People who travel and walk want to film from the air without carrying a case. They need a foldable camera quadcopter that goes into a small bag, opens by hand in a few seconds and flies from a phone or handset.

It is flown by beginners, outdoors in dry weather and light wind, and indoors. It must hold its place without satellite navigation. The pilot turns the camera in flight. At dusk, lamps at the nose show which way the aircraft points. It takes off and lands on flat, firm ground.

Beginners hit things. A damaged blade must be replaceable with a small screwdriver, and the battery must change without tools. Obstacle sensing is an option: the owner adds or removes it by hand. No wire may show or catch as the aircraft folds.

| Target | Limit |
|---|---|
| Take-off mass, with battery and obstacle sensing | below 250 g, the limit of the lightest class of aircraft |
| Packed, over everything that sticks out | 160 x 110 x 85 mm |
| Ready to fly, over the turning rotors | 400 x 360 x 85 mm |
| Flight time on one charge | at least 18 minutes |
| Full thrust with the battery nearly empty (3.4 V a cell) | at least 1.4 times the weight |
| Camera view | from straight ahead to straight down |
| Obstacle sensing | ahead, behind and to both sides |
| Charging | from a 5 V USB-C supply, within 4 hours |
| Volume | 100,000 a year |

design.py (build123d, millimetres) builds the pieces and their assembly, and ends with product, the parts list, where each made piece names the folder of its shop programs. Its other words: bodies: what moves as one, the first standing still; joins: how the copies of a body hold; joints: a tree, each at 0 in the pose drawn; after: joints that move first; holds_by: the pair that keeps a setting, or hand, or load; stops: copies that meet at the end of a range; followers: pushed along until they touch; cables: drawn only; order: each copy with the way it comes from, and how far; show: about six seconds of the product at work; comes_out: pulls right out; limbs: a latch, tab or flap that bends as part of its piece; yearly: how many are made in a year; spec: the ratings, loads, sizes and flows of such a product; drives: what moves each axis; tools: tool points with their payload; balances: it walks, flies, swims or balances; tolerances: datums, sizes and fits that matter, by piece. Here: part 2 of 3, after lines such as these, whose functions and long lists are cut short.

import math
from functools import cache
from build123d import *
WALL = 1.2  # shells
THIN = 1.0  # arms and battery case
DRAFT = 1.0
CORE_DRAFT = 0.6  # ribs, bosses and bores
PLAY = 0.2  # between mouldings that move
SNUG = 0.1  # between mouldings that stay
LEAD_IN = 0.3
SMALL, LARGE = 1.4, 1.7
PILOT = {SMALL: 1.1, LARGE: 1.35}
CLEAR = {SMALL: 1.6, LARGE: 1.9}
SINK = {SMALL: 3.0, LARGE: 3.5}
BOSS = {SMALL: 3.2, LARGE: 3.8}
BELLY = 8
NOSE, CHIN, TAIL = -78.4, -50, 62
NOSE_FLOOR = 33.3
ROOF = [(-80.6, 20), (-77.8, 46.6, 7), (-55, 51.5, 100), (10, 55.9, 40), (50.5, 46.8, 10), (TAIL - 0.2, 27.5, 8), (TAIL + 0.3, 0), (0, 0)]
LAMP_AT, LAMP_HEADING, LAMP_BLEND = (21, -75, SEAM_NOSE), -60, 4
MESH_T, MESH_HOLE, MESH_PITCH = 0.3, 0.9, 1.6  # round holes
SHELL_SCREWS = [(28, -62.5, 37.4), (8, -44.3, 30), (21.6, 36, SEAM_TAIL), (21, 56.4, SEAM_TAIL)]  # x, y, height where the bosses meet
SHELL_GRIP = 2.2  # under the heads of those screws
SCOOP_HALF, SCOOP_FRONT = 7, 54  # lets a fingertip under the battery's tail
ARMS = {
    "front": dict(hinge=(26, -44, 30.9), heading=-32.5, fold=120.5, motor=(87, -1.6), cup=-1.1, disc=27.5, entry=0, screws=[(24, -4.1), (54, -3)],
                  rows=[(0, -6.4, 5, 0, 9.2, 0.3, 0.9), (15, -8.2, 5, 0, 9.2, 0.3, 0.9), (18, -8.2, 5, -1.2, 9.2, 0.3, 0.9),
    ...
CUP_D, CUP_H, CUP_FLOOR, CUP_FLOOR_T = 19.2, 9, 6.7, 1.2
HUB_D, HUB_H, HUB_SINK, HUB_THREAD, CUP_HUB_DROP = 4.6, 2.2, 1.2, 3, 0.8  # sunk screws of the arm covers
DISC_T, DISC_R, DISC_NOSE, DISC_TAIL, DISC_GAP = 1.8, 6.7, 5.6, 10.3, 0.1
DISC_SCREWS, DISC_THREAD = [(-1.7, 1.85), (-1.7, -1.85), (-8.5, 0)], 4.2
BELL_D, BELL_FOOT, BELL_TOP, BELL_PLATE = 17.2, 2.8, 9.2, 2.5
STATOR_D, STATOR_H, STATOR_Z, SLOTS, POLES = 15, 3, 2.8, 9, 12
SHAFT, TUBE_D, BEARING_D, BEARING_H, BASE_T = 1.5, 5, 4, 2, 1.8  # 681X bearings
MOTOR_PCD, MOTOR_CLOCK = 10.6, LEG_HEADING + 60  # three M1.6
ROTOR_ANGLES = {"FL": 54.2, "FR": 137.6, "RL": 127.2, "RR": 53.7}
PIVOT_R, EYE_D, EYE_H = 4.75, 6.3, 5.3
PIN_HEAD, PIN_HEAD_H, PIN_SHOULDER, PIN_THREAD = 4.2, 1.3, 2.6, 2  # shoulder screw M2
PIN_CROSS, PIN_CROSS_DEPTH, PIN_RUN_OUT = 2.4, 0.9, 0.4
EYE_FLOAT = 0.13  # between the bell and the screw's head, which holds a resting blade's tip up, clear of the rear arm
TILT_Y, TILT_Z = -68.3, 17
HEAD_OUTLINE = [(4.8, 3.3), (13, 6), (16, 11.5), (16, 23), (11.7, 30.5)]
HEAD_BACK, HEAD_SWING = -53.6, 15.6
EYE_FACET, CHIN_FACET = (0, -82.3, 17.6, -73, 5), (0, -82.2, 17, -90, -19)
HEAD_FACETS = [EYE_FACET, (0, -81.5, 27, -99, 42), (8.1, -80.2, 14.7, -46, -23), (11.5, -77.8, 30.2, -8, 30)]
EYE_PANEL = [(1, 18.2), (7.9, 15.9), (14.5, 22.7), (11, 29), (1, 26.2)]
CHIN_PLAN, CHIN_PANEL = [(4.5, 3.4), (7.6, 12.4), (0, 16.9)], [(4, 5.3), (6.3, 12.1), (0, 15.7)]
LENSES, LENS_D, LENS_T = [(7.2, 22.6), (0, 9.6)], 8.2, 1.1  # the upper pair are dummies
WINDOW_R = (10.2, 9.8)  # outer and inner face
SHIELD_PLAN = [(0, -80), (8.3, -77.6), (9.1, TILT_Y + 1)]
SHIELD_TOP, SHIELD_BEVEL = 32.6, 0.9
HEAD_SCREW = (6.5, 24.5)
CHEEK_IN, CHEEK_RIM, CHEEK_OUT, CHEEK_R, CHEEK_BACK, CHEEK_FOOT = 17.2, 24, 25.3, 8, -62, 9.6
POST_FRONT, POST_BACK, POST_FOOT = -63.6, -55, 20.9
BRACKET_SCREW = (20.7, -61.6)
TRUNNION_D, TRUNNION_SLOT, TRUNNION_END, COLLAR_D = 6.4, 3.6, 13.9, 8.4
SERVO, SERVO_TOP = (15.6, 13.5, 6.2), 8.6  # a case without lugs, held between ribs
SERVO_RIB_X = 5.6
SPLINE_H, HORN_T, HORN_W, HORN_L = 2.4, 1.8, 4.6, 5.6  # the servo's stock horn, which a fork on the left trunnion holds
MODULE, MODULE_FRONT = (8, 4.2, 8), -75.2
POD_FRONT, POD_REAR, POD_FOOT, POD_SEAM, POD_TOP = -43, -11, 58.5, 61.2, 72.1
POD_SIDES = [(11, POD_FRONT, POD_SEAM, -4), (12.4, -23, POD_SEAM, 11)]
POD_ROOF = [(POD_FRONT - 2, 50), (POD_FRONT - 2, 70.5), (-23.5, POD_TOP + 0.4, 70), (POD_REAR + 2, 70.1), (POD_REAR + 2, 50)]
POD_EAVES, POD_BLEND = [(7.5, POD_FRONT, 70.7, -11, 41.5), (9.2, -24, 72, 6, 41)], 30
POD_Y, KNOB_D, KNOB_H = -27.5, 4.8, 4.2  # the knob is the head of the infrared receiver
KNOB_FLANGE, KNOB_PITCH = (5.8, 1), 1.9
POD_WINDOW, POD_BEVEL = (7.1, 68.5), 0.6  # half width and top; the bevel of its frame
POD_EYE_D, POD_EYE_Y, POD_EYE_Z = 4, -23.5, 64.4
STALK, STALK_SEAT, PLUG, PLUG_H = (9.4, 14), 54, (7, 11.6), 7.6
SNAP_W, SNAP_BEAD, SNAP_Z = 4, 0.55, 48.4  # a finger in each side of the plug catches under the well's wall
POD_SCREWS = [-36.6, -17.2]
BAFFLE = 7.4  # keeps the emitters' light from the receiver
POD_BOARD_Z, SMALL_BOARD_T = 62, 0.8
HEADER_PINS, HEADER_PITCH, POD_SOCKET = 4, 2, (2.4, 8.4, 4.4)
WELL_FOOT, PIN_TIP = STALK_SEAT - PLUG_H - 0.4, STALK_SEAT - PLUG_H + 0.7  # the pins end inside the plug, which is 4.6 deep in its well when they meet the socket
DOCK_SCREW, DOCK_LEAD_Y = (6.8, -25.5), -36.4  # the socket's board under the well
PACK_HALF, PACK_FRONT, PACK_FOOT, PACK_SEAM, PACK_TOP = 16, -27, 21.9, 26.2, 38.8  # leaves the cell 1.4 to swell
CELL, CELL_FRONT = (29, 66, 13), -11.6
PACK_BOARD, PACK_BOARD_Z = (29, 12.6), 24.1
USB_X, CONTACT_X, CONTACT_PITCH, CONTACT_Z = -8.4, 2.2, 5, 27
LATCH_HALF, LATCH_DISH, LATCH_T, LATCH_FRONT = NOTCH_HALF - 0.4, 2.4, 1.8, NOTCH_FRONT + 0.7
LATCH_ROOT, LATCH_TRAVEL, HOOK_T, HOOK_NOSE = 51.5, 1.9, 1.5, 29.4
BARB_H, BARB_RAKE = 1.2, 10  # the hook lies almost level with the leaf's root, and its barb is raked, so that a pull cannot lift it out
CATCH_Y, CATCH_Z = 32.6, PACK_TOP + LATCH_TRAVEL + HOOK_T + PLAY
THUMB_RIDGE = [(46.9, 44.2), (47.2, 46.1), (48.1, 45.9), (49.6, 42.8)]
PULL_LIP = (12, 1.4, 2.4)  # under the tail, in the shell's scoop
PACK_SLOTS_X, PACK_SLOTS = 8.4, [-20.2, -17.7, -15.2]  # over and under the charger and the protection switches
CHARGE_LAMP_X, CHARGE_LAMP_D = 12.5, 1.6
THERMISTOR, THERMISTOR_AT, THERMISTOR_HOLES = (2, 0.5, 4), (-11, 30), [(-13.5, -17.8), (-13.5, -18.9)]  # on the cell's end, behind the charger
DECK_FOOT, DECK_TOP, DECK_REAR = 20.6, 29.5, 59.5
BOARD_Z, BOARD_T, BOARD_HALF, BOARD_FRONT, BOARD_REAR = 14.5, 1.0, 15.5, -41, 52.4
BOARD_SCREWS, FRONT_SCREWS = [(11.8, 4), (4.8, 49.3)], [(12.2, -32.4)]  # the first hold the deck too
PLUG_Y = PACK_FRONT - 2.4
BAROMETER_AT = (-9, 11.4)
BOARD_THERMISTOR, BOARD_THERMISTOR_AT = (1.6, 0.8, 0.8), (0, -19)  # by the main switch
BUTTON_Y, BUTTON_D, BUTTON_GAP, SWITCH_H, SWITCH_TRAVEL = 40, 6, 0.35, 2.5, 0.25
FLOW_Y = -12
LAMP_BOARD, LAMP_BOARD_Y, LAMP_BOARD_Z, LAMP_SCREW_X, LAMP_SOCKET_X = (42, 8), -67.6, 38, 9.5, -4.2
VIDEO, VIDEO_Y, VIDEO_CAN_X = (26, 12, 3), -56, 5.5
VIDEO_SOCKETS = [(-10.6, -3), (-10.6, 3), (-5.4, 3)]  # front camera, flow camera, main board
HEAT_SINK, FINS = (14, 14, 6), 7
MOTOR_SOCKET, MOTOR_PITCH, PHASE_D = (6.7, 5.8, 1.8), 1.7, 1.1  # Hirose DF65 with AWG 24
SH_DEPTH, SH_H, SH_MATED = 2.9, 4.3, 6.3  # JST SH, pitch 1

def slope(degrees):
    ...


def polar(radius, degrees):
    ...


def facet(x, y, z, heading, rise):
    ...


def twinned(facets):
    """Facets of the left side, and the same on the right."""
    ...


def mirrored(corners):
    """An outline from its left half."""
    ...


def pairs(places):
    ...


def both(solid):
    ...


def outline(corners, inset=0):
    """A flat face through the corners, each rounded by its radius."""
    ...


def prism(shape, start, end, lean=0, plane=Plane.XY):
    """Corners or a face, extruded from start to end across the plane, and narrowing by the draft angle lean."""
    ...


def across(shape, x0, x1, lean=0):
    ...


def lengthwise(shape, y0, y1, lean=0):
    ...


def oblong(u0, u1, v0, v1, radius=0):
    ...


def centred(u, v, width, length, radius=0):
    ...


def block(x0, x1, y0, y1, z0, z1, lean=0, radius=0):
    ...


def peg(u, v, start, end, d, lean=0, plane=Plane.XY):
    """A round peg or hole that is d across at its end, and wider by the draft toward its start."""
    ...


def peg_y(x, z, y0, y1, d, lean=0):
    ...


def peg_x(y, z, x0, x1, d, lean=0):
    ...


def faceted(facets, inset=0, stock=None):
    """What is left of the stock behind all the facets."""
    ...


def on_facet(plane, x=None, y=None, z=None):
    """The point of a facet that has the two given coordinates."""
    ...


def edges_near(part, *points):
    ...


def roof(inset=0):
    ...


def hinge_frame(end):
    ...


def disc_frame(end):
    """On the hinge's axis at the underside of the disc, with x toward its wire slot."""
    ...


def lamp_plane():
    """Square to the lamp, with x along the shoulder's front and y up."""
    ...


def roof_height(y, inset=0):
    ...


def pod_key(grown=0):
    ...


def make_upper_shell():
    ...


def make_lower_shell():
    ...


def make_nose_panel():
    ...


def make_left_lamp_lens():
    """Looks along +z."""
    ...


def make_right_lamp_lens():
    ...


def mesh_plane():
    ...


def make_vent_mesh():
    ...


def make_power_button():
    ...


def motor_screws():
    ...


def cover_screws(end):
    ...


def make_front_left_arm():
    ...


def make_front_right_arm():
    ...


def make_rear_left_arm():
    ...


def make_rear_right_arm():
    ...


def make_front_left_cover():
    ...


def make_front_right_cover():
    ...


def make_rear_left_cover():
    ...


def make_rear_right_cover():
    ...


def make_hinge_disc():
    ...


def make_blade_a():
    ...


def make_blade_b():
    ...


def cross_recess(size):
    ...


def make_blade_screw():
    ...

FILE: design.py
def make_motor_base():
    with BuildPart() as base:
        with BuildSketch():
            Circle(3.6)
            with PolarLocations(MOTOR_PCD / 4, 3, MOTOR_CLOCK):
                SlotCenterToCenter(MOTOR_PCD / 2, 3.4)
            with Locations(*motor_screws()):
                Circle(0.8, mode=Mode.SUBTRACT)
        extrude(amount=BASE_T)
        add(peg(0, 0, 0, BELL_TOP - BELL_PLATE - 0.3, TUBE_D))
        add(peg(0, 0, -1, 10, BEARING_D), mode=Mode.SUBTRACT)
    return base.part


def make_motor_stator():
    """Nine wound teeth on their yoke."""
    with BuildPart() as stator:
        with BuildSketch(Plane.XY.offset(STATOR_Z)):
            Circle(STATOR_D / 2)
            Circle(STATOR_D / 2 - 0.7, mode=Mode.SUBTRACT)
            with PolarLocations(STATOR_D / 2, SLOTS, 180 / SLOTS):
                Rectangle(3, 1, mode=Mode.SUBTRACT)
            Circle(4.1)
            Circle(TUBE_D / 2, mode=Mode.SUBTRACT)
        extrude(amount=STATOR_H)
        with PolarLocations(0, SLOTS):
            add(across(centred(0, STATOR_Z + STATOR_H / 2, 2.5, STATOR_H + 1.2, 1), 3.7, STATOR_D / 2 - 0.6))
    return stator.part


def make_motor_bearing():
    with BuildPart() as bearing:
        Cylinder(BEARING_D / 2, BEARING_H, align=(Align.CENTER, Align.CENTER, Align.MIN))
        Hole(SHAFT / 2)
    return bearing.part


def make_motor_bell():
    """Bell, magnets and shaft."""
    plate = BELL_TOP - BELL_PLATE
    with BuildPart() as bell:
        add(peg(0, 0, BELL_FOOT, BELL_TOP, BELL_D))
        chamfer(bell.edges().sort_by(Axis.Z)[-1], 0.35)
        add(peg(0, 0, 0, plate, BELL_D - 0.8), mode=Mode.SUBTRACT)
        with BuildSketch(Plane.XY.offset(plate)) as openings:
            Circle(BELL_D / 2 - 1.1)
            Circle(2.6, mode=Mode.SUBTRACT)
            Rectangle(BELL_D, 3.8, mode=Mode.SUBTRACT)
            Rectangle(1.5, BELL_D, mode=Mode.SUBTRACT)
            fillet(openings.vertices(), 0.5)
            with Locations((PIVOT_R, 0), (-PIVOT_R, 0)):
                Circle(PIN_THREAD / 2)
        extrude(amount=BELL_PLATE, mode=Mode.SUBTRACT)
        with BuildSketch(Plane.XY.offset(STATOR_Z)):
            Circle(BELL_D / 2 - 0.3)
            Circle(STATOR_D / 2 + 0.15, mode=Mode.SUBTRACT)
            with PolarLocations(STATOR_D / 2, POLES):
                Rectangle(3, 0.9, mode=Mode.SUBTRACT)
        extrude(amount=STATOR_H)
        add([peg(x, y, BELL_TOP, BELL_TOP - PIN_RUN_OUT - 0.05, PIN_THREAD + 0.1) for x, y in pairs([(PIVOT_R, 0)])], mode=Mode.SUBTRACT)
        add([peg(0, 0, 0.2, BELL_TOP + 0.15, SHAFT), peg(0, 0, 0.3, 0.9, 2.8)])
    return bell.part


# Camera

def head_outline(inset=0):
    return outline(mirrored(HEAD_OUTLINE), inset)


def lens_frames():
    """On the facets, at the middle of each lens."""
    (x, z), (_, low) = LENSES
    left, right = twinned([EYE_FACET])
    return [Location(facet(*on_facet(plane, x=u, z=v), *plane[3:])) for plane, u, v in ((left, x, z), (right, -x, z), (CHIN_FACET, 0, low))]


def lens_seat(grown=0):
    """A cone that leaves the tool although its facet is turned."""
    return peg(0, 0, 0.5, -0.7, LENS_D - 0.55 + grown, 22)


def shield():
    """The bevelled crest on the head."""
    with BuildPart() as part:
        add(faceted([(0, -70, SHIELD_TOP, -90, 89), (0, TILT_Y - SNUG, 0, 90, 0)], stock=prism(mirrored(SHIELD_PLAN), 29.4, SHIELD_TOP + 1, 14)))
        chamfer(edges_near(part, *pairs([(4, -78, SHIELD_TOP)])), SHIELD_BEVEL)
    return part.solid()


@cache
def face_skin(inset=0):
    stock = lengthwise(head_outline(inset), TILT_Y + inset, -90, DRAFT)
    with BuildPart() as part:
        add(faceted([*twinned(HEAD_FACETS), CHIN_FACET], inset, stock))
        if not inset:
            add(faceted([CHIN_FACET], stock=lengthwise(mirrored(CHIN_PLAN), TILT_Y - 1, -90, DRAFT)))
            add(faceted([(0, -76.2, 8, -90, -19)], stock=lengthwise(mirrored([(8.2, 4.6), (11.4, 10.4), (9, 16)]), TILT_Y - 1, -90, DRAFT)))
            add(shield())
            add(block(-20, 20, -90, TILT_Y, 0, LENSES[1][1]) - peg_x(TILT_Y, TILT_Z, -21, 21, 2 * HEAD_SWING), mode=Mode.SUBTRACT)  # rounds the chin's edge, which swings over the floor
    return part.solid()


@cache
def back_skin(inset=0):
    with BuildPart() as part:
        add(lengthwise(head_outline(inset), TILT_Y - inset, HEAD_BACK - inset, DRAFT))
        add(peg_x(TILT_Y, TILT_Z, -20, 20, 2 * (HEAD_SWING - inset)), mode=Mode.INTERSECT)
    return part.solid()


def servo_room(grown=0):
    length, depth, height = SERVO
    return block(SERVO_TOP - length - grown, SERVO_TOP + grown, TILT_Y - height / 2 - grown, TILT_Y - height / 2 + depth + grown, TILT_Z - height / 2 - grown, TILT_Z + height / 2 + grown)


def module_room(grown=0):
    return lengthwise(centred(0, LENSES[1][1], MODULE[0] + 2 * grown, MODULE[2] + 2 * grown), MODULE_FRONT, TILT_Y + 3, -CORE_DRAFT)


def sunk_panel(on, corners):
    """A shallow recess in a facet, by its corners as seen from the front."""
    plane = facet(*on)
    return prism([(*tuple(plane.to_local_coords(on_facet(on, x=x, z=z)))[:2], 0.5) for x, z in corners], 0.01, -0.3, 30, plane)


def make_camera_face():
    low = LENSES[1][1]
    with BuildPart() as fittings:  # bosses, the servo's ribs and the camera's frame
        add([peg_y(x, z, -85, TILT_Y, BOSS[SMALL], CORE_DRAFT) for x, z in pairs([HEAD_SCREW])])
        add(both(lengthwise(oblong(SERVO_RIB_X - 0.7, SERVO_RIB_X + 0.7, TILT_Z - 4.6, HEAD_SCREW[1]), -85, TILT_Y - 0.1, CORE_DRAFT)))
        add(lengthwise(centred(0, low, MODULE[0] + 2.6, MODULE[2] + 2.4), -85, MODULE_FRONT + 2, CORE_DRAFT))
        add([module_room(SNUG), peg_y(0, low, -85, -70, 6.4)], mode=Mode.SUBTRACT)
        add(face_skin(0.9), mode=Mode.INTERSECT)
    with BuildPart() as face:
        add(face_skin())
        add(face_skin(1.5), mode=Mode.SUBTRACT)
        add(fittings.solids())
        add([*both(sunk_panel(EYE_FACET, EYE_PANEL)), sunk_panel(CHIN_FACET, mirrored(CHIN_PANEL)), *(lens_seat().moved(frame) for frame in lens_frames())], mode=Mode.SUBTRACT)
        add([peg(0, 0, 0, -1, 2.6, 35).moved(frame) for frame in lens_frames()[:2]], mode=Mode.SUBTRACT)  # pupils of the two dummy lenses
        add([servo_room(0.05), module_room(SNUG), peg_y(0, low, -85, -70, 4.8), peg_x(TILT_Y, TILT_Z, -20, 20, TRUNNION_D + 0.3) - block(-13, 13, -90, 0, 0, 40)], mode=Mode.SUBTRACT)
        add([peg_y(x, z, TILT_Y, TILT_Y - 4.5, PILOT[SMALL]) for x, z in pairs([HEAD_SCREW])], mode=Mode.SUBTRACT)
    return face.part


def head_counterbores():
    return [peg_y(x, z, -50, TILT_Y + 1.5, SINK[SMALL], CORE_DRAFT) for x, z in pairs([HEAD_SCREW])]


def make_camera_back():
    with BuildPart() as fittings:  # bosses and the servo's ribs
        add([peg_y(x, z, -50, TILT_Y, SINK[SMALL] + 2, CORE_DRAFT) for x, z in pairs([HEAD_SCREW])])
        add(both(lengthwise(oblong(SERVO_RIB_X - 0.7, SERVO_RIB_X + 0.7, TILT_Z - 4.6, HEAD_SCREW[1]), -50, TILT_Y + 1, CORE_DRAFT)))
        add(lengthwise(oblong(SERVO_TOP - SERVO[0] - 1.4, SERVO_TOP - SERVO[0] + 1, TILT_Z - 2, TILT_Z + 2), -50, TILT_Y + 6, CORE_DRAFT))
        add(back_skin(0.5), mode=Mode.INTERSECT)
        add(block(-20, 20, -90, TILT_Y, 0, 40), mode=Mode.SUBTRACT)
    with BuildPart() as back:
        add(back_skin())
        add(back_skin(WALL), mode=Mode.SUBTRACT)
        add(fittings.solids())
        add([servo_room(0.05), *head_counterbores(), peg_x(TILT_Y, TILT_Z, -20, 20, TRUNNION_D + 0.3) - block(-13.5, 13.5, -90, 0, 0, 40)], mode=Mode.SUBTRACT)
        add([peg_y(x, z, TILT_Y - 1, TILT_Y + 2, CLEAR[SMALL]) for x, z in pairs([HEAD_SCREW])], mode=Mode.SUBTRACT)
    return back.part


def lens_rim():
    """Radius and height, from the back round the rim to the face."""
    rim = LENS_D / 2 - 0.04
    return [(rim - 0.28, -0.7), (rim, 0), (rim - 0.1, 0.45), (rim - 0.6, 0.45), (rim - 0.85, 0.3)]


def make_lens_window():
    """A shallow dome whose two faces cancel, so that the camera behind it keeps its focus."""
    top, (outer, inner) = LENS_T - 0.45, WINDOW_R
    with BuildPart() as window:
        with BuildSketch(Plane.XZ):
            with BuildLine():
                face = CenterArc((0, top - outer), outer, 75, 15)
                back = CenterArc((0, top - LENS_T - inner), inner, 77.5, 12.5)
                Polyline(back @ 0, *lens_rim(), face @ 0)
                Line(face @ 1, back @ 1)
            make_face()
        revolve(axis=Axis.Z)
    return window.part


def make_dummy_lens():
    with BuildPart() as lens:
        with BuildSketch(Plane.XZ):
            with BuildLine():
                Polyline((0, LENS_T - 0.45), (0, -0.7), *lens_rim(), (1.7, 0.5), (1.5, 0.35))
                RadiusArc((1.5, 0.35), (0, LENS_T - 0.45), -3.9)
            make_face()
        revolve(axis=Axis.Z)
    return lens.part


def cheek_profile(nose, radius, foot):
    """Round in front and square behind; nose is the y of the arc's centre."""
    start = Vector(nose, TILT_Z) + Vector(polar(radius, 222))
    top = Vector(nose, TILT_Z) + Vector(polar(radius, 92))
    with BuildSketch() as profile:
        with BuildLine():
            ThreePointArc(top, (nose - radius, TILT_Z), start)
            Polyline(start, (CHEEK_BACK, foot), (CHEEK_BACK, top.Y + 0.2), top)
        make_face()
    return profile.face()


def cheek_facets():
    """The draft of a cheek's sides, to the front and to the back."""
    return [(CHEEK_IN, TILT_Y, 0, 180 + CORE_DRAFT, 0), (CHEEK_IN, TILT_Y, 0, 180 - CORE_DRAFT, 0), (CHEEK_OUT, CHEEK_BACK, 0, -DRAFT, 0)]


@cache
def cheek_room():
    x0, x1 = CHEEK_IN + WALL + SNUG, CHEEK_RIM - WALL
    with BuildPart() as room:
        add(across(cheek_profile(TILT_Y, CHEEK_R - WALL - SNUG, CHEEK_FOOT + 1.2), x0 - 1, x1 + 1))
        add(across([(CHEEK_BACK - 0.3, CHEEK_FOOT + 1.3), (-50, CHEEK_FOOT + 1.1), (-50, NOSE_FLOOR - WALL), (POST_FRONT + 3.9, NOSE_FLOOR - WALL - SNUG), (POST_FRONT + 3.9, 28.4), (CHEEK_BACK - 0.3, 28.3)], x0 - 1, x1 + 1))
        add(lengthwise(oblong(x0 - 0.15, x1 + 0.15, 0, 40), -49, -80, CORE_DRAFT), mode=Mode.INTERSECT)
    return room.solid()


def trunnion_slot(x0, x1):
    half = TRUNNION_SLOT / 2
    return across([(TILT_Y - half, TILT_Z - half, 1.7), (-50, TILT_Z - half - 0.25), (-50, TILT_Z + half + 0.25), (TILT_Y - half, TILT_Z + half, 1.7)], x0, x1)


def horn_fork():
    """On the end of the left trunnion, inside the head."""
    x0, x1, half = SERVO_TOP + SPLINE_H - HORN_T - SNUG, SERVO_TOP + SPLINE_H + SNUG, HORN_W / 2
    with BuildPart() as fork:
        add(across([(TILT_Y - 3.2, TILT_Z - half - 1.15, 1), (TILT_Y, TILT_Z - half - 1.2), (TILT_Y + HORN_L, TILT_Z - half - 1.1, 0.9),
                    (TILT_Y + HORN_L, TILT_Z + half + 1.1, 0.9), (TILT_Y, TILT_Z + half + 1.2), (TILT_Y - 3.2, TILT_Z + half + 1.15, 1)], x0, x1 + 1.3))
        add(peg_x(TILT_Y, TILT_Z, x1 + 1, TRUNNION_END + 0.5, TRUNNION_D))
        add([across(centred(TILT_Y, TILT_Z, 20, HORN_W), x0 - 1, x1), trunnion_slot(x0, TRUNNION_END + 1)], mode=Mode.SUBTRACT)
    return fork.solid()


def make_camera_bracket():
    post = [(POST_FRONT, POST_FOOT), (CHEEK_BACK, POST_FOOT - 0.1), (POST_BACK, POST_FOOT + 0.1), (POST_BACK, NOSE_FLOOR - 0.1), (CHEEK_BACK, NOSE_FLOOR), (POST_FRONT, NOSE_FLOOR)]
    rim = cheek_profile(TILT_Y, CHEEK_R, CHEEK_FOOT)
    with BuildPart() as bracket:
        loft([Plane.YZ.offset(CHEEK_RIM) * rim, Plane.YZ.offset(CHEEK_OUT + 0.1) * cheek_profile(TILT_Y + 2, CHEEK_R - 2.3, CHEEK_FOOT + 0.1)], ruled=True)
        add(across(rim, CHEEK_IN - 1, CHEEK_RIM))
        add(faceted([(CHEEK_RIM + 0.3, CHEEK_BACK, 0, CORE_DRAFT, 0)], stock=across(post, CHEEK_IN - 1, CHEEK_OUT)))
        for plane in cheek_facets():
            split(bisect_by=facet(*plane), keep=Keep.BOTTOM)
        add(peg_x(TILT_Y, TILT_Z, CHEEK_IN + 0.5, TRUNNION_END, TRUNNION_D))
        add(peg_x(TILT_Y, TILT_Z, CHEEK_IN + 0.5, HEAD_OUTLINE[2][0] + PLAY, COLLAR_D))  # keeps the head from sliding sideways
        add(cheek_room(), mode=Mode.SUBTRACT)
        add(trunnion_slot(TRUNNION_END - 1, CHEEK_IN + 1.6), mode=Mode.SUBTRACT)
        add(prism(oblong(BRACKET_SCREW[0] - 2.1, BRACKET_SCREW[0] + 2.1, POST_BACK - 3.8, -50, 1), NOSE_FLOOR - 2, NOSE_FLOOR + 1), mode=Mode.SUBTRACT)
        add(peg(*BRACKET_SCREW, NOSE_FLOOR + 1, NOSE_FLOOR - 4.4, PILOT[LARGE]), mode=Mode.SUBTRACT)
        add(across([(POST_BACK - 3, NOSE_FLOOR), (POST_BACK - 3, NOSE_FLOOR - 2), (POST_BACK, NOSE_FLOOR - 1.9), (POST_BACK, NOSE_FLOOR - 0.1)], 0, CHEEK_IN + 0.6))
        mirror(about=Plane.YZ)
        add(horn_fork())
    return bracket.part


def make_cheek_cover():
    corners = [(CHEEK_BACK, CHEEK_FOOT + 1.35), (CHEEK_BACK, POST_FOOT + 0.2), (POST_BACK, POST_FOOT + 0.2), (POST_BACK, NOSE_FLOOR - 0.2), (POST_BACK - THIN, NOSE_FLOOR - 0.2),
               (POST_BACK - THIN, POST_FOOT + 0.2 + THIN), (CHEEK_BACK - THIN, POST_FOOT + 0.2 + THIN), (CHEEK_BACK - THIN, CHEEK_FOOT + 1.5)]
    half = (CHEEK_RIM - CHEEK_IN - 2 * WALL - SNUG) / 2 - 0.05
    with BuildPart() as cover:
        add([across(corners, 0, half, DRAFT), across(corners, 0, -half, DRAFT)])
        add(block(-9, 9, -90, 0, NOSE_FLOOR - WALL - 0.25, 40), mode=Mode.SUBTRACT)
    return cover.part


def make_lead_filler():
    """Closes the slot behind the camera's leads, in the right trunnion and the cheek's inner wall."""
    end, wall, room, half = -TRUNNION_END - 0.1, -CHEEK_IN - 0.1, -CHEEK_IN - WALL, TRUNNION_SLOT / 2
    plan = [(end, TILT_Y + 1.6), (end, TILT_Y + 2.6), (wall + 0.9, TILT_Y + 2.6), (wall, TILT_Y + 3.5), (wall, CHEEK_BACK - 0.1), (room, CHEEK_BACK - 0.1),
            (room, TILT_Y + 2.7), (-CHEEK_IN, TILT_Y + 1.6)]
    with BuildPart() as filler:
        add(prism(plan, TILT_Z - half, TILT_Z + half, CORE_DRAFT))
    return filler.part


def make_servo():
    with BuildPart() as case:
        add(servo_room())
        add(peg_x(TILT_Y, TILT_Z, SERVO_TOP - 2, SERVO_TOP, 3.3), mode=Mode.SUBTRACT)
    return case.part


def make_servo_output():
    """Spline, single-arm horn and the horn's screw."""
    end, half = SERVO_TOP + SPLINE_H, HORN_W / 2
    with BuildPart() as output:
        add(peg_x(TILT_Y, TILT_Z, SERVO_TOP - 2, end + 0.8, 3.2))
        add(across([(TILT_Y - half, TILT_Z - half, 2.2), (TILT_Y + HORN_L, TILT_Z - half, 1), (TILT_Y + HORN_L, TILT_Z + half, 1), (TILT_Y - half, TILT_Z + half, 2.2)], end - HORN_T, end))
    return output.part


def make_camera_module():
    """Looks along +z, from the face of its holder."""
    with BuildPart() as module:
        Box(MODULE[0], MODULE[2], MODULE[1], align=(Align.CENTER, Align.CENTER, Align.MAX))
        add(peg(0, 0, 0, 1.1, 4.6))
        add(peg(0, 0, 1.2, 0.8, 2, 40), mode=Mode.SUBTRACT)
    return module.part


# Infrared pod

def pod_sides(rise):
    return [*twinned([(*side, rise) for side in POD_SIDES]), (0, POD_FRONT, POD_SEAM, -90, math.copysign(1.5, rise)), (0, POD_REAR, POD_SEAM, 90, math.copysign(3, rise))]


def pod_flank(facets, inset):
    """What lies outside two facets of the left side that are blended into each other."""
    inner = faceted(facets, inset, block(-30, 60, -90, 30, 50, 80))
    crease = [edge for edge in inner.edges() if all(abs(facet(*plane).to_local_coords(edge.center()).Z + inset) < 0.001 for plane in facets)]
    return (block(0, 25, -60, 0, 55, 75) - inner.fillet(POD_BLEND - inset, crease)).solid()


@cache
def pod_skin(inset=0):
    with BuildPart() as part:
        add(faceted(pod_sides(1.5)[-2:], inset, block(-20, 20, -60, 0, POD_SEAM - inset, 80)))
        add(across(outline(POD_ROOF, inset), -21, 21), mode=Mode.INTERSECT)
        add(both(pod_flank([(*side, 1.5) for side in POD_SIDES], inset)) + both(pod_flank(POD_EAVES, inset)), mode=Mode.SUBTRACT)
        if not inset:
            ends = part.faces().sort_by(Axis.Y)
            fillet([e for f in (ends[0], ends[-1]) for e in f.edges() if e.center().Z > POD_SEAM + 1], 0.6)
    return part.solid()


@cache
def pod_pan(inset=0):
    bevels = twinned([(x, y, z - 0.7, heading, -52) for x, y, z, heading in POD_SIDES])
    with BuildPart() as part:
        add(faceted([*pod_sides(-1.5)[-2:], *bevels, (0, 0, POD_FOOT, 0, -90)], inset, block(-20, 20, -60, 0, 50, POD_SEAM + inset)))
        add(both(pod_flank([(*side, -1.5) for side in POD_SIDES], inset)), mode=Mode.SUBTRACT)
    return part.solid()


def pod_eye_frames():
    """On the outer faces: left, right and rear."""
    side = (*POD_SIDES[0], 1.5)
    reach = on_facet(side, y=POD_EYE_Y - 3, z=POD_EYE_Z).X
    return [Location(facet(x, y, POD_EYE_Z, heading, 0)) for x, y, heading in ((reach, POD_EYE_Y, 0), (-reach, POD_EYE_Y, 180), (0, POD_REAR - 0.2, 90))]


def pod_eye_holes():
    return [peg(0, 0, 3, -1.9, POD_EYE_D).moved(frame) for frame in pod_eye_frames()]


def pod_window_plan(grown=0):
    half, top = POD_WINDOW
    return [(-half - grown, POD_SEAM), (half + grown, POD_SEAM), (half + grown - 0.1, top + grown, 1), (-half - grown + 0.1, top + grown, 1)]


def pod_window_bevel():
    (half, top), rim = POD_WINDOW, 2 * POD_BEVEL
    return lengthwise(mirrored([(half + rim, POD_SEAM - rim, rim), (half + rim - 0.1, top + rim, 1 + rim)]), POD_FRONT + 0.4 - POD_BEVEL, POD_FRONT + 0.4, 60)


def make_pod_cap():
    board_top = POD_BOARD_Z + SMALL_BOARD_T
    with BuildPart() as cap:
        add(pod_skin())
        add(pod_skin(WALL), mode=Mode.SUBTRACT)
        add([peg(0, y, 75, board_top, BOSS[SMALL], CORE_DRAFT) & pod_skin(0.5) for y in POD_SCREWS])
        baffle = peg(0, POD_Y, 75, board_top + PLAY, BAFFLE + 2 * THIN, CORE_DRAFT) - peg(0, POD_Y, board_top, 76, BAFFLE - 0.25, CORE_DRAFT)
        add(baffle & pod_skin(0.5))
        add([*pod_eye_holes(), pod_window_bevel(), peg(0, POD_Y, 68, 75, KNOB_D + PLAY), lengthwise(pod_window_plan(0.05), POD_FRONT - 1, POD_FRONT + 1.6)], mode=Mode.SUBTRACT)
        add([peg(0, y, POD_SEAM, board_top + 4, PILOT[SMALL]) for y in POD_SCREWS], mode=Mode.SUBTRACT)
    return cap.part


def pod_counterbores():
    return [peg(0, y, POD_FOOT - 1, POD_BOARD_Z - 1.2, SINK[SMALL]) for y in POD_SCREWS]


@cache
def pod_base_room():
    with BuildPart() as room:
        add(pod_pan(WALL))
        add(prism(centred(0, POD_Y, STALK[0] - 2 * WALL, STALK[1] - 2 * WALL, 1), POD_SEAM, STALK_SEAT + WALL, DRAFT))
        add(prism(centred(0, POD_Y, PLUG[0] - 2 * THIN, PLUG[1] - 2 * THIN - 0.2), POD_SEAM, STALK_SEAT - PLUG_H - 1, CORE_DRAFT))
    return room.solid()


def snap_slits():
    """Free a finger in the plug's left side."""
    return [block(0, 6, y - 0.5, y + 0.5, WELL_FOOT - 1, STALK_SEAT) for y in (POD_Y - SNAP_W / 2 - 0.5, POD_Y + SNAP_W / 2 + 0.5)]


def make_pod_base():
    side, tip = (PLUG[0] - PLAY) / 2, STALK_SEAT - PLUG_H
    bead = [(side - 0.5, SNAP_Z + 0.5), (side + SNAP_BEAD, SNAP_Z - SNAP_BEAD), (side + SNAP_BEAD, SNAP_Z - SNAP_BEAD - 0.15), (side - 0.25, tip + 0.15), (side - 0.5, tip + 0.15)]
    with BuildPart() as base:
        add(pod_pan())
        add(prism(centred(0, POD_Y, *STALK, 2), POD_FOOT + 0.5, STALK_SEAT, DRAFT))
        add(prism(centred(0, POD_Y, PLUG[0] - PLAY + 0.15, PLUG[1] - PLAY + 0.15, 1.2), STALK_SEAT, tip, CORE_DRAFT))
        chamfer(base.faces().sort_by(Axis.Z)[0].edges(), LEAD_IN)
        add(both(lengthwise(bead, POD_Y - SNAP_W / 2, POD_Y + SNAP_W / 2)))
        add([pod_base_room(), pod_window_bevel(), pod_key(PLAY), *(half for slit in snap_slits() for half in both(slit))], mode=Mode.SUBTRACT)
        add([peg(0, y, POD_FOOT + 0.5, POD_BOARD_Z, SINK[SMALL] + 2) for y in POD_SCREWS])
        add([*pod_counterbores(), *(peg(0, y, POD_FOOT, POD_BOARD_Z + 1, CLEAR[SMALL]) for y in POD_SCREWS)], mode=Mode.SUBTRACT)
    return base.part


def make_pod_window():
    half, top = POD_WINDOW
    front, middle = POD_FRONT + 0.4, (POD_SEAM + top) / 2
    with BuildPart() as window:
        add(lengthwise(pod_window_plan(), front + 1, front))
        add(lengthwise(oblong(-half - 1, half + 1, POD_SEAM + 0.1, top - 1.5), front + 1, front + 2))  # flange
        add(peg_y(0, middle, front + 0.5, front - 0.7, POD_EYE_D + 0.3))
        fillet(window.edges().filter_by(GeomType.CIRCLE).sort_by(Axis.Y)[0], 0.55)
        add(peg_y(0, middle, front - 0.1, front + 0.3, POD_EYE_D + 1, 10) - peg_y(0, middle, front - 1, front + 1, POD_EYE_D + 0.3), mode=Mode.SUBTRACT)  # a ring round the lens
    return window.part


def make_pod_eye():
    with BuildPart() as eye:
        add(peg(0, 0, -1, 0.8, POD_EYE_D - SNUG))
        fillet(eye.edges().sort_by(Axis.Z)[-1], 0.75)
        chamfer(eye.edges().sort_by(Axis.Z)[0], LEAD_IN)
    return eye.part


def receiver_legs():
    """Their feet on the board, on both sides of the header's pins.."""
    return [(KNOB_PITCH, 0), (-KNOB_PITCH, KNOB_PITCH), (-KNOB_PITCH, 0)]


def make_pod_receiver():
    """Stands on the pod's board with its head out of the roof. Two straight legs bear a push on the head; the middle one is cranked past the header."""
    roof_z = POD_TOP - POD_BOARD_Z - SMALL_BOARD_T
    radius, top, foot = KNOB_D / 2, roof_z + KNOB_H, roof_z - WALL - 0.6 - KNOB_FLANGE[1]
    left, middle, right = receiver_legs()
    crank = math.hypot(*middle)
    with BuildPart() as receiver:
        with BuildSketch(Plane.XZ):
            with BuildLine():
                Polyline((0, top), (0, foot), (KNOB_FLANGE[0] / 2, foot), (KNOB_FLANGE[0] / 2, foot + KNOB_FLANGE[1]), (radius, foot + KNOB_FLANGE[1]), (radius, top - radius))
                RadiusArc((radius, top - radius), (0, top), -radius)
            make_face()
        revolve(axis=Axis.Z)
        add([prism(centred(x, y, 0.5, 0.4), 0, foot) for x, y in (left, right)])
        with Locations(Location((0, 0, 0), math.degrees(math.atan2(middle[1], middle[0])))):
            add(lengthwise([(crank + 0.2, 0), (crank + 0.2, 2.1), (0.2, 4.6), (0.2, foot), (-0.2, foot), (-0.2, 4.4), (crank - 0.2, 1.9), (crank - 0.2, 0)], -0.25, 0.25))
    return receiver.part


def header_pins():
    return [(0, (k - (HEADER_PINS - 1) / 2) * HEADER_PITCH) for k in range(HEADER_PINS)]


def make_pod_header():
    """Hangs under the pod's board."""
    with BuildPart() as header:
        Box(HEADER_PITCH, HEADER_PINS * HEADER_PITCH, 2, align=(Align.CENTER, Align.CENTER, Align.MAX))
        with Locations(*header_pins()):
            Box(0.5, 0.5, POD_BOARD_Z - PIN_TIP, align=(Align.CENTER, Align.CENTER, Align.MAX))
    return header.part


def make_pod_socket():
    with BuildPart() as socket:
        Box(*POD_SOCKET, align=(Align.CENTER, Align.CENTER, Align.MAX))
        with Locations(*header_pins()):
            Box(0.46, 0.46, 3.9, align=(Align.CENTER, Align.CENTER, Align.MAX), mode=Mode.SUBTRACT)  # spring contacts
    return socket.part


# Battery

def pack_plan(inset=0):
    return outline(oblong(-PACK_HALF, PACK_HALF, PACK_FRONT, TAIL - 0.4, 1.6), inset)


def pack_openings():
    top = PACK_BOARD_Z + SMALL_BOARD_T
    return [lengthwise(centred(USB_X, top + 1.6, 9.4, 3.7, 1.2), PACK_FRONT - 1, PACK_FRONT + 1.5),  # USB-C receptacle, opening 9.4 x 3.7
            lengthwise(oblong(CONTACT_X - 4.4, CONTACT_X + 4.4, top + 0.2, CONTACT_Z + 2.2), PACK_FRONT - 1, PACK_FRONT + 1.5),
            peg_y(CHARGE_LAMP_X, PACK_SEAM, PACK_FRONT - 1, PACK_FRONT + 1.5, CHARGE_LAMP_D)]


def weld_ridges():
    """Energy directors on the tray's rim, as they lie melted into the lid."""
    x = PACK_HALF - THIN / 2
    return both(lengthwise([(x - 0.25, PACK_SEAM), (x + 0.25, PACK_SEAM), (x, PACK_SEAM + 0.4)], PACK_FRONT + 2, TAIL - 3))


def pack_slots(z):
    return [prism(centred(x, y, 8, 1.3, 0.6), z - 1.1, z + 1.1) for x, y in pairs([(PACK_SLOTS_X, y) for y in PACK_SLOTS])]


@cache
def tray_room():
    return prism(pack_plan(THIN), PACK_SEAM + 1, PACK_FOOT + THIN, DRAFT)

def make_battery_tray():
    floor, board_back = PACK_FOOT + THIN, PACK_FRONT + THIN + PLAY + PACK_BOARD[1]
    with BuildPart() as tray:
        add(prism(pack_plan(), PACK_SEAM, PACK_FOOT, DRAFT))
        chamfer(tray.faces().sort_by(Axis.Z)[0].edges(), 0.4)
        add(tray_room(), mode=Mode.SUBTRACT)
        add([block(-PACK_HALF + 0.5, PACK_HALF - 0.5, y - 0.5, y + 0.5, floor - 0.1, PACK_BOARD_Z) for y in (PACK_FRONT + 1.4, board_back - 0.4)])
        add([block(x - 3, x + 3, y, y + 1, floor - 0.1, floor + 3) for x in (-8, 8) for y in (board_back + SNUG, CELL_FRONT + CELL[1] + 0.5)])  # at both ends of the cell
        add(both(block(5, 11, TAIL - 2.9, TAIL - 1.2, floor - 0.1, PACK_SEAM, DRAFT)) + both(block(5.2, 10.8, TAIL - 2.75, TAIL - 1.6, PACK_SEAM, PACK_SEAM + 1.2, DRAFT)))  # locate the lid
        add(both(block(12.8, PACK_HALF - 0.6, PACK_FRONT + 13.9, PACK_FRONT + 15.3, floor - 0.1, PACK_SEAM, DRAFT)) + both(block(13, PACK_HALF - THIN - SNUG, PACK_FRONT + 14.05, PACK_FRONT + 15.15, PACK_SEAM, PACK_SEAM + 1.2, DRAFT)))
        add(weld_ridges())
        add(block(-PULL_LIP[0] / 2, PULL_LIP[0] / 2, TAIL - 0.9 - PULL_LIP[1], TAIL - 0.9, PACK_FOOT + 0.5, PACK_FOOT - PULL_LIP[2], DRAFT, 0.5))
        add([*pack_openings(), *pack_slots(PACK_FOOT)], mode=Mode.SUBTRACT)
    return tray.part


@cache
def lid_skin(inset=0):
    return (prism(pack_plan(inset), PACK_SEAM - inset, PACK_TOP - inset, DRAFT) & roof(inset)).solid()


@cache
def latch():
    """A leaf that rises along the tail and runs forward under the roof, with a dish and a ridge for the thumb. Its hook lands on the lid before the leaf is overbent."""
    low, top, face, half = PACK_TOP + LATCH_TRAVEL, CATCH_Z - PLAY, CATCH_Y - PLAY, LATCH_HALF - THIN
    rake, dish = slope(BARB_RAKE), roof_height(LATCH_FRONT, LATCH_DISH)
    with BuildPart() as leaf:
        add(across(outline(ROOF, LATCH_DISH), -LATCH_HALF, LATCH_HALF) - roof(LATCH_DISH + LATCH_T))
        add(block(-9, 9, LATCH_FRONT, 70, PACK_TOP - 0.6, 60), mode=Mode.INTERSECT)
        lips = across(outline(ROOF, SNUG), half, LATCH_HALF) - roof(LATCH_DISH + 0.5)
        add(both(lips & block(-9, 9, LATCH_FRONT + 0.3, 51.4, PACK_TOP, 60)))
        add(across(THUMB_RIDGE, -half, half))
        add(across([(LATCH_FRONT, dish - 0.5), (LATCH_FRONT - 0.1, top, 0.4), (face - PLAY * rake, top), (face + BARB_H * rake, CATCH_Z + BARB_H), (face - 0.5, CATCH_Z + BARB_H), (HOOK_NOSE, top - 0.3),
                    (HOOK_NOSE, low), (LATCH_FRONT + 1.6, low, 1), (LATCH_FRONT + 1.7, dish - 1)], -half, half))
    return leaf.solid()


def make_battery_lid():
    with BuildPart() as lid:
        add(lid_skin())
        chamfer([e for e in lid.faces().sort_by(Axis.Z)[-1].edges() if e.center().Y < 40], 0.5)
        add(latch())
        add([lid_skin(THIN), *pack_openings(), *pack_slots(PACK_TOP), *weld_ridges()], mode=Mode.SUBTRACT)
        add(both(block(13.1, PACK_HALF - 0.7, PACK_FRONT + 4, PACK_FRONT + 5.2, PACK_TOP - 0.5, PACK_SEAM, CORE_DRAFT)))
        add(both(block(13.3, PACK_HALF - THIN - 0.3, PACK_FRONT + 4.12, PACK_FRONT + 5.08, PACK_SEAM, PACK_BOARD_Z + SMALL_BOARD_T)))  # hold the board down
    return lid.part


def make_cell():
    with BuildPart() as cell:
        Box(*CELL, align=(Align.CENTER, Align.MIN, Align.MIN))
        fillet(cell.edges().filter_by(Axis.Y), 2)
    return cell.part


def make_thermistor():
    with BuildPart() as thermistor:
        Box(*THERMISTOR, align=(Align.CENTER, Align.MAX, Align.CENTER))
    return thermistor.part


def make_board_thermistor():
    with BuildPart() as chip:
        Box(*BOARD_THERMISTOR, align=(Align.CENTER, Align.CENTER, Align.MIN))
    return chip.part


# The cell and the video module lie on foam tape. The barometer's pad is open-celled, and sticks to the deck: its bare face rests on the sensor.
CELL_PAD, BAROMETER_PAD, VIDEO_PAD = (24, 60, 0.5), (8, 8, 5), (22, 10, 0.5)


def foam_pad(size):
    with BuildPart() as pad:
        with BuildSketch():
            RectangleRounded(size[0], size[1], 1)
        extrude(amount=size[2])
    return pad.part


def make_cell_pad():
    return foam_pad(CELL_PAD)


def make_barometer_pad():
    return foam_pad(BAROMETER_PAD)


def make_video_pad():
    return foam_pad(VIDEO_PAD)


def deck_windows():
    return [prism(oblong(-7.5, 7.5, y0, y1, 2), DECK_FOOT - 1, PACK_FOOT) for y0, y1 in ((-17, 5), (21, 43))]


def deck_counterbores():
    return [peg(x, y, PACK_FOOT, BOARD_Z + BOARD_T + 1.2, SINK[LARGE], CORE_DRAFT) for x, y in pairs(BOARD_SCREWS)]


def make_battery_deck():
    half, floor, board_top = PACK_HALF + 0.3, PACK_FOOT - SNUG, BOARD_Z + BOARD_T
    with BuildPart() as deck:
        add(block(-half - 1.2, half + 1.2, PACK_FRONT - 5.8, DECK_REAR, DECK_FOOT, DECK_TOP, CORE_DRAFT, 1))
        add(block(-half - 0.1, half + 0.1, PACK_FRONT - 0.2, 70, DECK_TOP + 1, floor, CORE_DRAFT), mode=Mode.SUBTRACT)
        add(block(-20, CONTACT_X - 6.3, -50, PACK_FRONT - 1.3, DECK_TOP + 1, DECK_FOOT - 1, CORE_DRAFT), mode=Mode.SUBTRACT)
        add(block(CONTACT_X + 6.3, 20, -50, PACK_FRONT - 1.3, DECK_TOP + 1, DECK_FOOT - 1, CORE_DRAFT), mode=Mode.SUBTRACT)
        add(block(CONTACT_X - 5.1, CONTACT_X + 5.1, PLUG_Y - 2.1, PACK_FRONT + 6.2, DECK_FOOT - 1, DECK_TOP + 1, -CORE_DRAFT), mode=Mode.SUBTRACT)  # backs the blade plug
        add(block(-SCOOP_HALF - WALL - 0.3, SCOOP_HALF + WALL + 0.3, SCOOP_FRONT - WALL - PLAY, 70, DECK_TOP, DECK_FOOT - 1, radius=3), mode=Mode.SUBTRACT)
        add([peg(x, y, DECK_FOOT + 0.5, board_top, SINK[LARGE] + 2, CORE_DRAFT) for x, y in pairs(BOARD_SCREWS)])
        add([*deck_windows(), *deck_counterbores(), *(peg(x, y, board_top - 1, floor, CLEAR[LARGE]) for x, y in pairs(BOARD_SCREWS))], mode=Mode.SUBTRACT)
    return deck.part


def make_blade_plug():
    """Stands on the main board; its three blades point to the tail. The middle one passes the thermistor's reading."""
    rise = CONTACT_Z - BOARD_Z - BOARD_T
    with BuildPart() as plug:
        Box(9.8, 4, rise + 2.5, align=(Align.CENTER, Align.CENTER, Align.MIN))
        with Locations(*((side * CONTACT_PITCH / 2, 5, rise) for side in (1, 0, -1))):
            Box(0.8, 6, 3)
    return plug.part


def make_blade_socket():
    """Stands on the battery's board, with its mouth at y = 0."""
    rise = CONTACT_Z - PACK_BOARD_Z - SMALL_BOARD_T
    with BuildPart() as socket:
        Box(9.6, 6.5, rise + 2.4, align=(Align.CENTER, Align.MIN, Align.MIN))
        with Locations(*((side * CONTACT_PITCH / 2, 2.5, rise) for side in (1, 0, -1))):
            Box(0.8, 5, 3.4, mode=Mode.SUBTRACT)
    return socket.part


# Boards, bare; their undersides lie at z = 0

def bare_board(corners, thickness, holes=(), d=0):
    with BuildPart() as board:
        with BuildSketch():
            add(outline(corners))
            if holes:
                with Locations(*holes):
                    Circle(d / 2, mode=Mode.SUBTRACT)
        extrude(amount=thickness)
    return board.part


MAIN_PLAN = oblong(-BOARD_HALF, BOARD_HALF, BOARD_FRONT, BOARD_REAR, 2)
POD_PLAN = oblong(-9, 9, POD_FRONT + 3, POD_REAR - 2, 2)
PACK_PLAN = centred(0, PACK_FRONT + THIN + PLAY + PACK_BOARD[1] / 2, *PACK_BOARD, 1)
LAMP_PLAN = centred(0, LAMP_BOARD_Y, *LAMP_BOARD, 1.5)
DOCK_PLAN = oblong(-9.2, 9.2, DOCK_LEAD_Y - 3.4, POD_Y + 6.5, 1.5)


def make_main_board():
    return bare_board(MAIN_PLAN, BOARD_T, pairs(BOARD_SCREWS + FRONT_SCREWS), CLEAR[LARGE])


def make_pod_board():
    return bare_board(POD_PLAN, SMALL_BOARD_T, [(0, y) for y in POD_SCREWS], CLEAR[SMALL])


def make_battery_board():
    return bare_board(PACK_PLAN, SMALL_BOARD_T)


def make_lamp_board():
    return bare_board(LAMP_PLAN, SMALL_BOARD_T, pairs([(LAMP_SCREW_X, LAMP_BOARD_Y)]), CLEAR[SMALL])


def make_dock_board():
    return bare_board(DOCK_PLAN, SMALL_BOARD_T, pairs([DOCK_SCREW]), CLEAR[SMALL])


def make_video_module():
    with BuildPart() as module:
        Box(VIDEO[0], VIDEO[1], 0.8, align=(Align.CENTER, Align.CENTER, Align.MIN))
        with Locations((VIDEO_CAN_X, 0, 0.8)):
            Box(HEAT_SINK[0], VIDEO[1] - 1, VIDEO[2] - 0.8, align=(Align.CENTER, Align.CENTER, Align.MIN))
        for x, y in VIDEO_SOCKETS:
            add(block(x - 2, x + 2, y - 2.4, y + 2.4, 0.8, 2.4))
            add(block(x - 1.5, x + 1.5, y - 1.9, y + 1.9, 1.6, 3), mode=Mode.SUBTRACT)
    return module.part


def make_heat_sink():
    width, length, height = HEAT_SINK
    fin = 0.8
    pitch = (width - fin) / (FINS - 1)
    with BuildPart() as sink:
        Box(*HEAT_SINK, align=(Align.CENTER, Align.CENTER, Align.MIN))
        with Locations((0, 0, 1.2)), GridLocations(pitch, 0, FINS - 1, 1):
            Box(pitch - fin, length, height, align=(Align.CENTER, Align.CENTER, Align.MIN), mode=Mode.SUBTRACT)
    return sink.part


def plug_nose(width, depth, z0, z1):
    """The part of a plug that its socket holds. One corner is cut off as a key."""
    x, y = width / 2, depth / 2
    return prism([(-x, -y), (x, -y), (x, y - 0.6), (x - 0.6, y), (-x, y)], z0, z1)


def make_motor_socket():
    """Its plug is pressed in from above, and the leads leave toward -y."""
    width, depth, height = MOTOR_SOCKET
    with BuildPart() as socket:
        Box(width, depth, height, align=(Align.CENTER, Align.CENTER, Align.MIN))
        add([plug_nose(width - 1.2, depth - 1, 0.3, height), block(-2.4, 2.4, -depth, 0, height - PHASE_D, height)], mode=Mode.SUBTRACT)
    return socket.part


def make_motor_plug():
    width, depth, height = MOTOR_SOCKET
    with BuildPart() as plug:
        add(plug_nose(width - 1.18, depth - 0.98, 0.3, height))
    return plug.part


def make_signal_socket(poles):
    """Its mouth looks along +z."""
    with BuildPart() as socket:
        Box(poles + 2, SH_DEPTH, SH_H, align=(Align.CENTER, Align.CENTER, Align.MIN))
        add(plug_nose(poles + 0.9, SH_DEPTH - 1, 1.3, SH_H), mode=Mode.SUBTRACT)
    return socket.part


def make_signal_plug(poles):
    with BuildPart() as plug:
        add([plug_nose(poles + 0.92, SH_DEPTH - 0.98, 1.3, SH_H), prism(centred(0, 0, poles + 1, SH_DEPTH - 0.1), SH_H, SH_MATED)])
    return plug.part


def make_power_switch():
    """Hangs under the main board."""
    with BuildPart() as switch:
        Box(4.2, 3.2, 1.7, align=(Align.CENTER, Align.CENTER, Align.MAX))
        add(peg(0, 0, -2, -0.9, 2.1), mode=Mode.SUBTRACT)
    return switch.part


def make_switch_stem():
    with BuildPart() as stem:
        add(peg(0, 0, -SWITCH_H, -0.9 - SWITCH_TRAVEL, 2))
    return stem.part


def pan_screw(d, length, head, height, tip):
    with BuildPart() as screw:
        with BuildSketch(Plane.XZ):
            Polygon((0, height), (0.34 * head, height), (head / 2, 0.55 * height), (head / 2, 0), (d / 2, 0), (d / 2, tip - length), (0.15 if tip > 0.5 else d / 2 - tip, -length), (0, -length), align=None)
        revolve(axis=Axis.Z)
        add(prism(cross_recess(0.5 * head), height + 1, 0.35 * height), mode=Mode.SUBTRACT)
    return screw.part


def make_tapping_screw(d, length):
    return pan_screw(d, length, *{SMALL: (2.7, 1.16), LARGE: (3.2, 1.41)}[d], 0.8 * d)


def make_motor_screw():
    """Its flange spreads the load on the cup's floor."""
    with BuildPart() as screw:
        add([pan_screw(1.6, 3, 3.2, 1.3, 0.2), peg(0, 0, 0, 0.4, 4.2)])
    return screw.part


# Where things stand

CORNERS = {"FL": ("front", 1), "FR": ("front", -1), "RL": ("rear", 1), "RR": ("rear", -1)}
ARM_NAMES = {"FL": "Front left", "FR": "Front right", "RL": "Rear left", "RR": "Rear right"}
CLOCKWISE = ("FL", "RR")  # these carry the A blades
UPSIDE_DOWN = Rot(180, 0, 0)
FACING_FRONT, FACING_REAR = Rot(90, 0, 0), Rot(-90, 0, 0)
PHASE_SOCKETS = {"front": (10.1, -25.6), "rear": (10.1, 41.4)}  # x and the y of their mouths on the main board
SOCKETS = {"servo": (-11.3, -38.45), "video": (-3.7, -38.45), "pod": (4.4, -38.45), "lamps": (11.5, -38.45)}  # JST SH, upright
ANTENNA_AT = (-5.8, -30.4)


def on_side(frame, side):
    """A frame of the left side, or its mirror image with y turned round."""
    x, y, z = frame.position
    angle = math.degrees(math.atan2(frame.x_axis.direction.Y, frame.x_axis.direction.X))
    return Location((side * x, y, z), angle if side > 0 else 180 - angle)


def arm_place(corner, x=0, y=0, z=0):
    end, side = CORNERS[corner]
    return on_side(hinge_frame(end), side) * Pos(x, side * y, z)


def disc_place(corner, x=0, y=0, z=0):
    end, side = CORNERS[corner]
    return on_side(disc_frame(end), side) * Pos(x, side * y, z)


def motor_place(corner, z=0):
    end, side = CORNERS[corner]
    return arm_place(corner, *ARMS[end]["motor"], ARMS[end]["cup"] + CUP_FLOOR + z) * Rot(0, 0, (side - 1) * MOTOR_CLOCK)


def rotor_place(corner):
    return Location(motor_place(corner).position, ROTOR_ANGLES[corner])


def pivot_place(corner, k, z=0):
    return rotor_place(corner) * Rot(0, 0, 180 * k) * Pos(PIVOT_R, 0, BELL_TOP + z)


def blade_places(corners):
    return [pivot_place(corner, k, EYE_H + EYE_FLOAT / 2) for corner in corners for k in (0, 1)]


def motor_socket_place(corner):
    end, side = CORNERS[corner]
    x, mouth = PHASE_SOCKETS[end]
    return Location((side * x, mouth, BOARD_Z + BOARD_T), 0 if end == "front" else 180) * Pos(0, MOTOR_SOCKET[1] / 2)


def socket_place(name):
    """Of a JST SH socket: on the main board, under the dock's board, or lying on the lamp board."""
    if name == "dock":
        return Pos(0, DOCK_LEAD_Y, WELL_FOOT - SMALL_BOARD_T) * UPSIDE_DOWN
    if name == "lamp board":
        return Pos(LAMP_SOCKET_X, LAMP_BOARD_Y - 1.4, LAMP_BOARD_Z + SMALL_BOARD_T + SH_DEPTH / 2) * FACING_REAR
    return Pos(*SOCKETS[name], BOARD_Z + BOARD_T)


def mesh_places():
    left = mesh_plane()
    flip = lambda v: Vector(-v.X, v.Y, v.Z)
    return [Location(left), Location(Plane(flip(left.offset(MESH_T).origin), x_dir=flip(left.x_dir), z_dir=-flip(left.z_dir)))]


if __name__ == "__main__":
    short, small, slim, large, long = (make_tapping_screw(*size) for size in ((SMALL, 4), (SMALL, 5), (SMALL, 6), (LARGE, 5), (LARGE, 6)))
    base, stator, bearing, bell, motor_screw = make_motor_base(), make_motor_stator(), make_motor_bearing(), make_motor_bell(), make_motor_screw()
    disc, pin, mesh, lens, eye, cheek_cover = make_hinge_disc(), make_blade_screw(), make_vent_mesh(), make_dummy_lens(), make_pod_eye(), make_cheek_cover()
    blade_a, blade_b, module = make_blade_a(), make_blade_b(), make_camera_module()
    motor_socket, motor_plug = make_motor_socket(), make_motor_plug()
    sockets, plugs = ({poles: make(poles) for poles in (2, 3, 4)} for make in (make_signal_socket, make_signal_plug))
    board_top, pack_floor, tray_floor = BOARD_Z + BOARD_T, PACK_FOOT + THIN, NOSE_FLOOR + WALL
    assembly = Compound(children=[
        Pos() * make_lower_shell(),  # Lower shell-1
        Pos() * make_upper_shell(),  # Upper shell-1
        Pos() * make_nose_panel(),  # Nose panel-1
        Location(lamp_plane()) * make_left_lamp_lens(),  # Left lamp lens-1
        Location(facet(*twinned([(*LAMP_AT, LAMP_HEADING, 0)])[1])) * make_right_lamp_lens(),  # Right lamp lens-1
        *[place * mesh for place in mesh_places()],  # Vent mesh
        *[Pos(x, y, z - SHELL_GRIP) * UPSIDE_DOWN * long for x, y, z in pairs(SHELL_SCREWS)],  # Shell screw
        arm_place("FL") * make_front_left_arm(),  # Front left arm-1
        arm_place("FR") * make_front_right_arm(),  # Front right arm-1
        arm_place("RL") * make_rear_left_arm(),  # Rear left arm-1
        arm_place("RR") * make_rear_right_arm(),  # Rear right arm-1
        arm_place("FL") * make_front_left_cover(),  # Front left cover-1
        arm_place("FR") * make_front_right_cover(),  # Front right cover-1
        arm_place("RL") * make_rear_left_cover(),  # Rear left cover-1
        arm_place("RR") * make_rear_right_cover(),  # Rear right cover-1
        *[arm_place(c, x, y, z + HUB_SINK) * UPSIDE_DOWN * short for c in CORNERS for x, y, z in cover_screws(CORNERS[c][0])],  # Cover screw
        *[disc_place(c) * disc for c in CORNERS],  # Hinge disc
        *[disc_place(c, x, y, DISC_T) * slim for c in CORNERS for x, y in DISC_SCREWS],  # Disc screw
        *[motor_place(c) * base for c in CORNERS],  # Motor base
        *[motor_place(c) * stator for c in CORNERS],  # Motor stator
        *[motor_place(c, z) * bearing for c in CORNERS for z in (1, BELL_TOP - BELL_PLATE - SNUG - BEARING_H)],  # Motor bearing
        *[rotor_place(c) * bell for c in CORNERS],  # Motor bell
        *[motor_place(c, -CUP_FLOOR_T) * Pos(x, y) * UPSIDE_DOWN * motor_screw for c in CORNERS for x, y in motor_screws()],  # Motor screw
        *[place * blade_a for place in blade_places(CLOCKWISE)],  # Blade A
        *[place * blade_b for place in blade_places(c for c in CORNERS if c not in CLOCKWISE)],  # Blade B
        *[pivot_place(c, k) * pin for c in CORNERS for k in (0, 1)],  # Blade screw
        Pos() * make_camera_bracket(),  # Camera bracket-1
        *[Pos(side * (CHEEK_IN + CHEEK_RIM + SNUG) / 2, 0, 0) * cheek_cover for side in (1, -1)],  # Cheek cover
        Pos() * make_lead_filler(),  # Lead filler-1
        *[Pos(x, y, tray_floor) * large for x, y in pairs([BRACKET_SCREW])],  # Bracket screw
        Pos() * make_camera_face(),  # Camera face-1
        Pos() * make_camera_back(),  # Camera back-1
        *[frame * lens for frame in lens_frames()[:2]],  # Dummy lens
        lens_frames()[2] * make_lens_window(),  # Lens window-1
        *[Pos(x, TILT_Y + 1.5, z) * FACING_REAR * small for x, z in pairs([HEAD_SCREW])],  # Camera screw
        Pos() * make_servo(),  # Tilt servo-1
        Pos() * make_servo_output(),  # Servo output-1
        Pos(0, MODULE_FRONT, LENSES[1][1]) * FACING_FRONT * module,  # Front camera-1
        Pos(0, FLOW_Y, BELLY + WALL) * UPSIDE_DOWN * module,  # Flow camera-1
        Pos(0, VIDEO_Y, tray_floor) * make_video_pad(),  # Video pad-1
        Pos(0, VIDEO_Y, tray_floor + VIDEO_PAD[2]) * make_video_module(),  # Video module-1
        Pos(VIDEO_CAN_X, VIDEO_Y, tray_floor + VIDEO_PAD[2] + VIDEO[2]) * make_heat_sink(),  # Heat sink-1
        Pos(0, 0, LAMP_BOARD_Z) * make_lamp_board(),  # Lamp board-1
        *[Pos(side * LAMP_SCREW_X, LAMP_BOARD_Y, LAMP_BOARD_Z + SMALL_BOARD_T) * short for side in (1, -1)],  # Lamp screw
        Pos(0, 0, BOARD_Z) * make_main_board(),  # Main board-1
        *[Pos(x, y, board_top) * large for x, y in pairs(FRONT_SCREWS)],  # Board screw
        *[motor_socket_place(c) * motor_socket for c in CORNERS],  # Motor socket
        *[motor_socket_place(c) * motor_plug for c in CORNERS],  # Motor plug
        *[socket_place(name) * sockets[4] for name in ("video", "pod", "dock")],  # Four-way socket
        *[socket_place(name) * plugs[4] for name in ("video", "pod", "dock")],  # Four-way plug
        socket_place("servo") * sockets[3],  # Three-way socket-1
        socket_place("servo") * plugs[3],  # Three-way plug-1
        socket_place("lamps") * sockets[2],  # Two-way socket-1
        socket_place("lamp board") * sockets[2],  # Lamp socket-1
        *[socket_place(name) * plugs[2] for name in ("lamps", "lamp board")],  # Two-way plug
        Pos(*BAROMETER_AT, DECK_FOOT - BAROMETER_PAD[2]) * make_barometer_pad(),  # Barometer pad-1
        Pos(CONTACT_X, PLUG_Y, board_top) * make_blade_plug(),  # Blade plug-1
        Pos(*BOARD_THERMISTOR_AT, board_top) * make_board_thermistor(),  # Board thermistor-1
        Pos(0, BUTTON_Y, BOARD_Z) * make_power_switch(),  # Power switch-1
        Pos(0, BUTTON_Y, BOARD_Z) * make_switch_stem(),  # Switch stem-1
        Pos(0, BUTTON_Y, 0) * make_power_button(),  # Power button-1
        Pos() * make_battery_deck(),  # Battery deck-1
        *[Pos(x, y, board_top + 1.2) * long for x, y in pairs(BOARD_SCREWS)],  # Deck screw
        Pos() * make_battery_tray(),  # Battery tray-1
        Pos() * make_battery_lid(),  # Battery lid-1
        Pos(0, CELL_FRONT, pack_floor + CELL_PAD[2]) * make_cell(),  # Cell-1
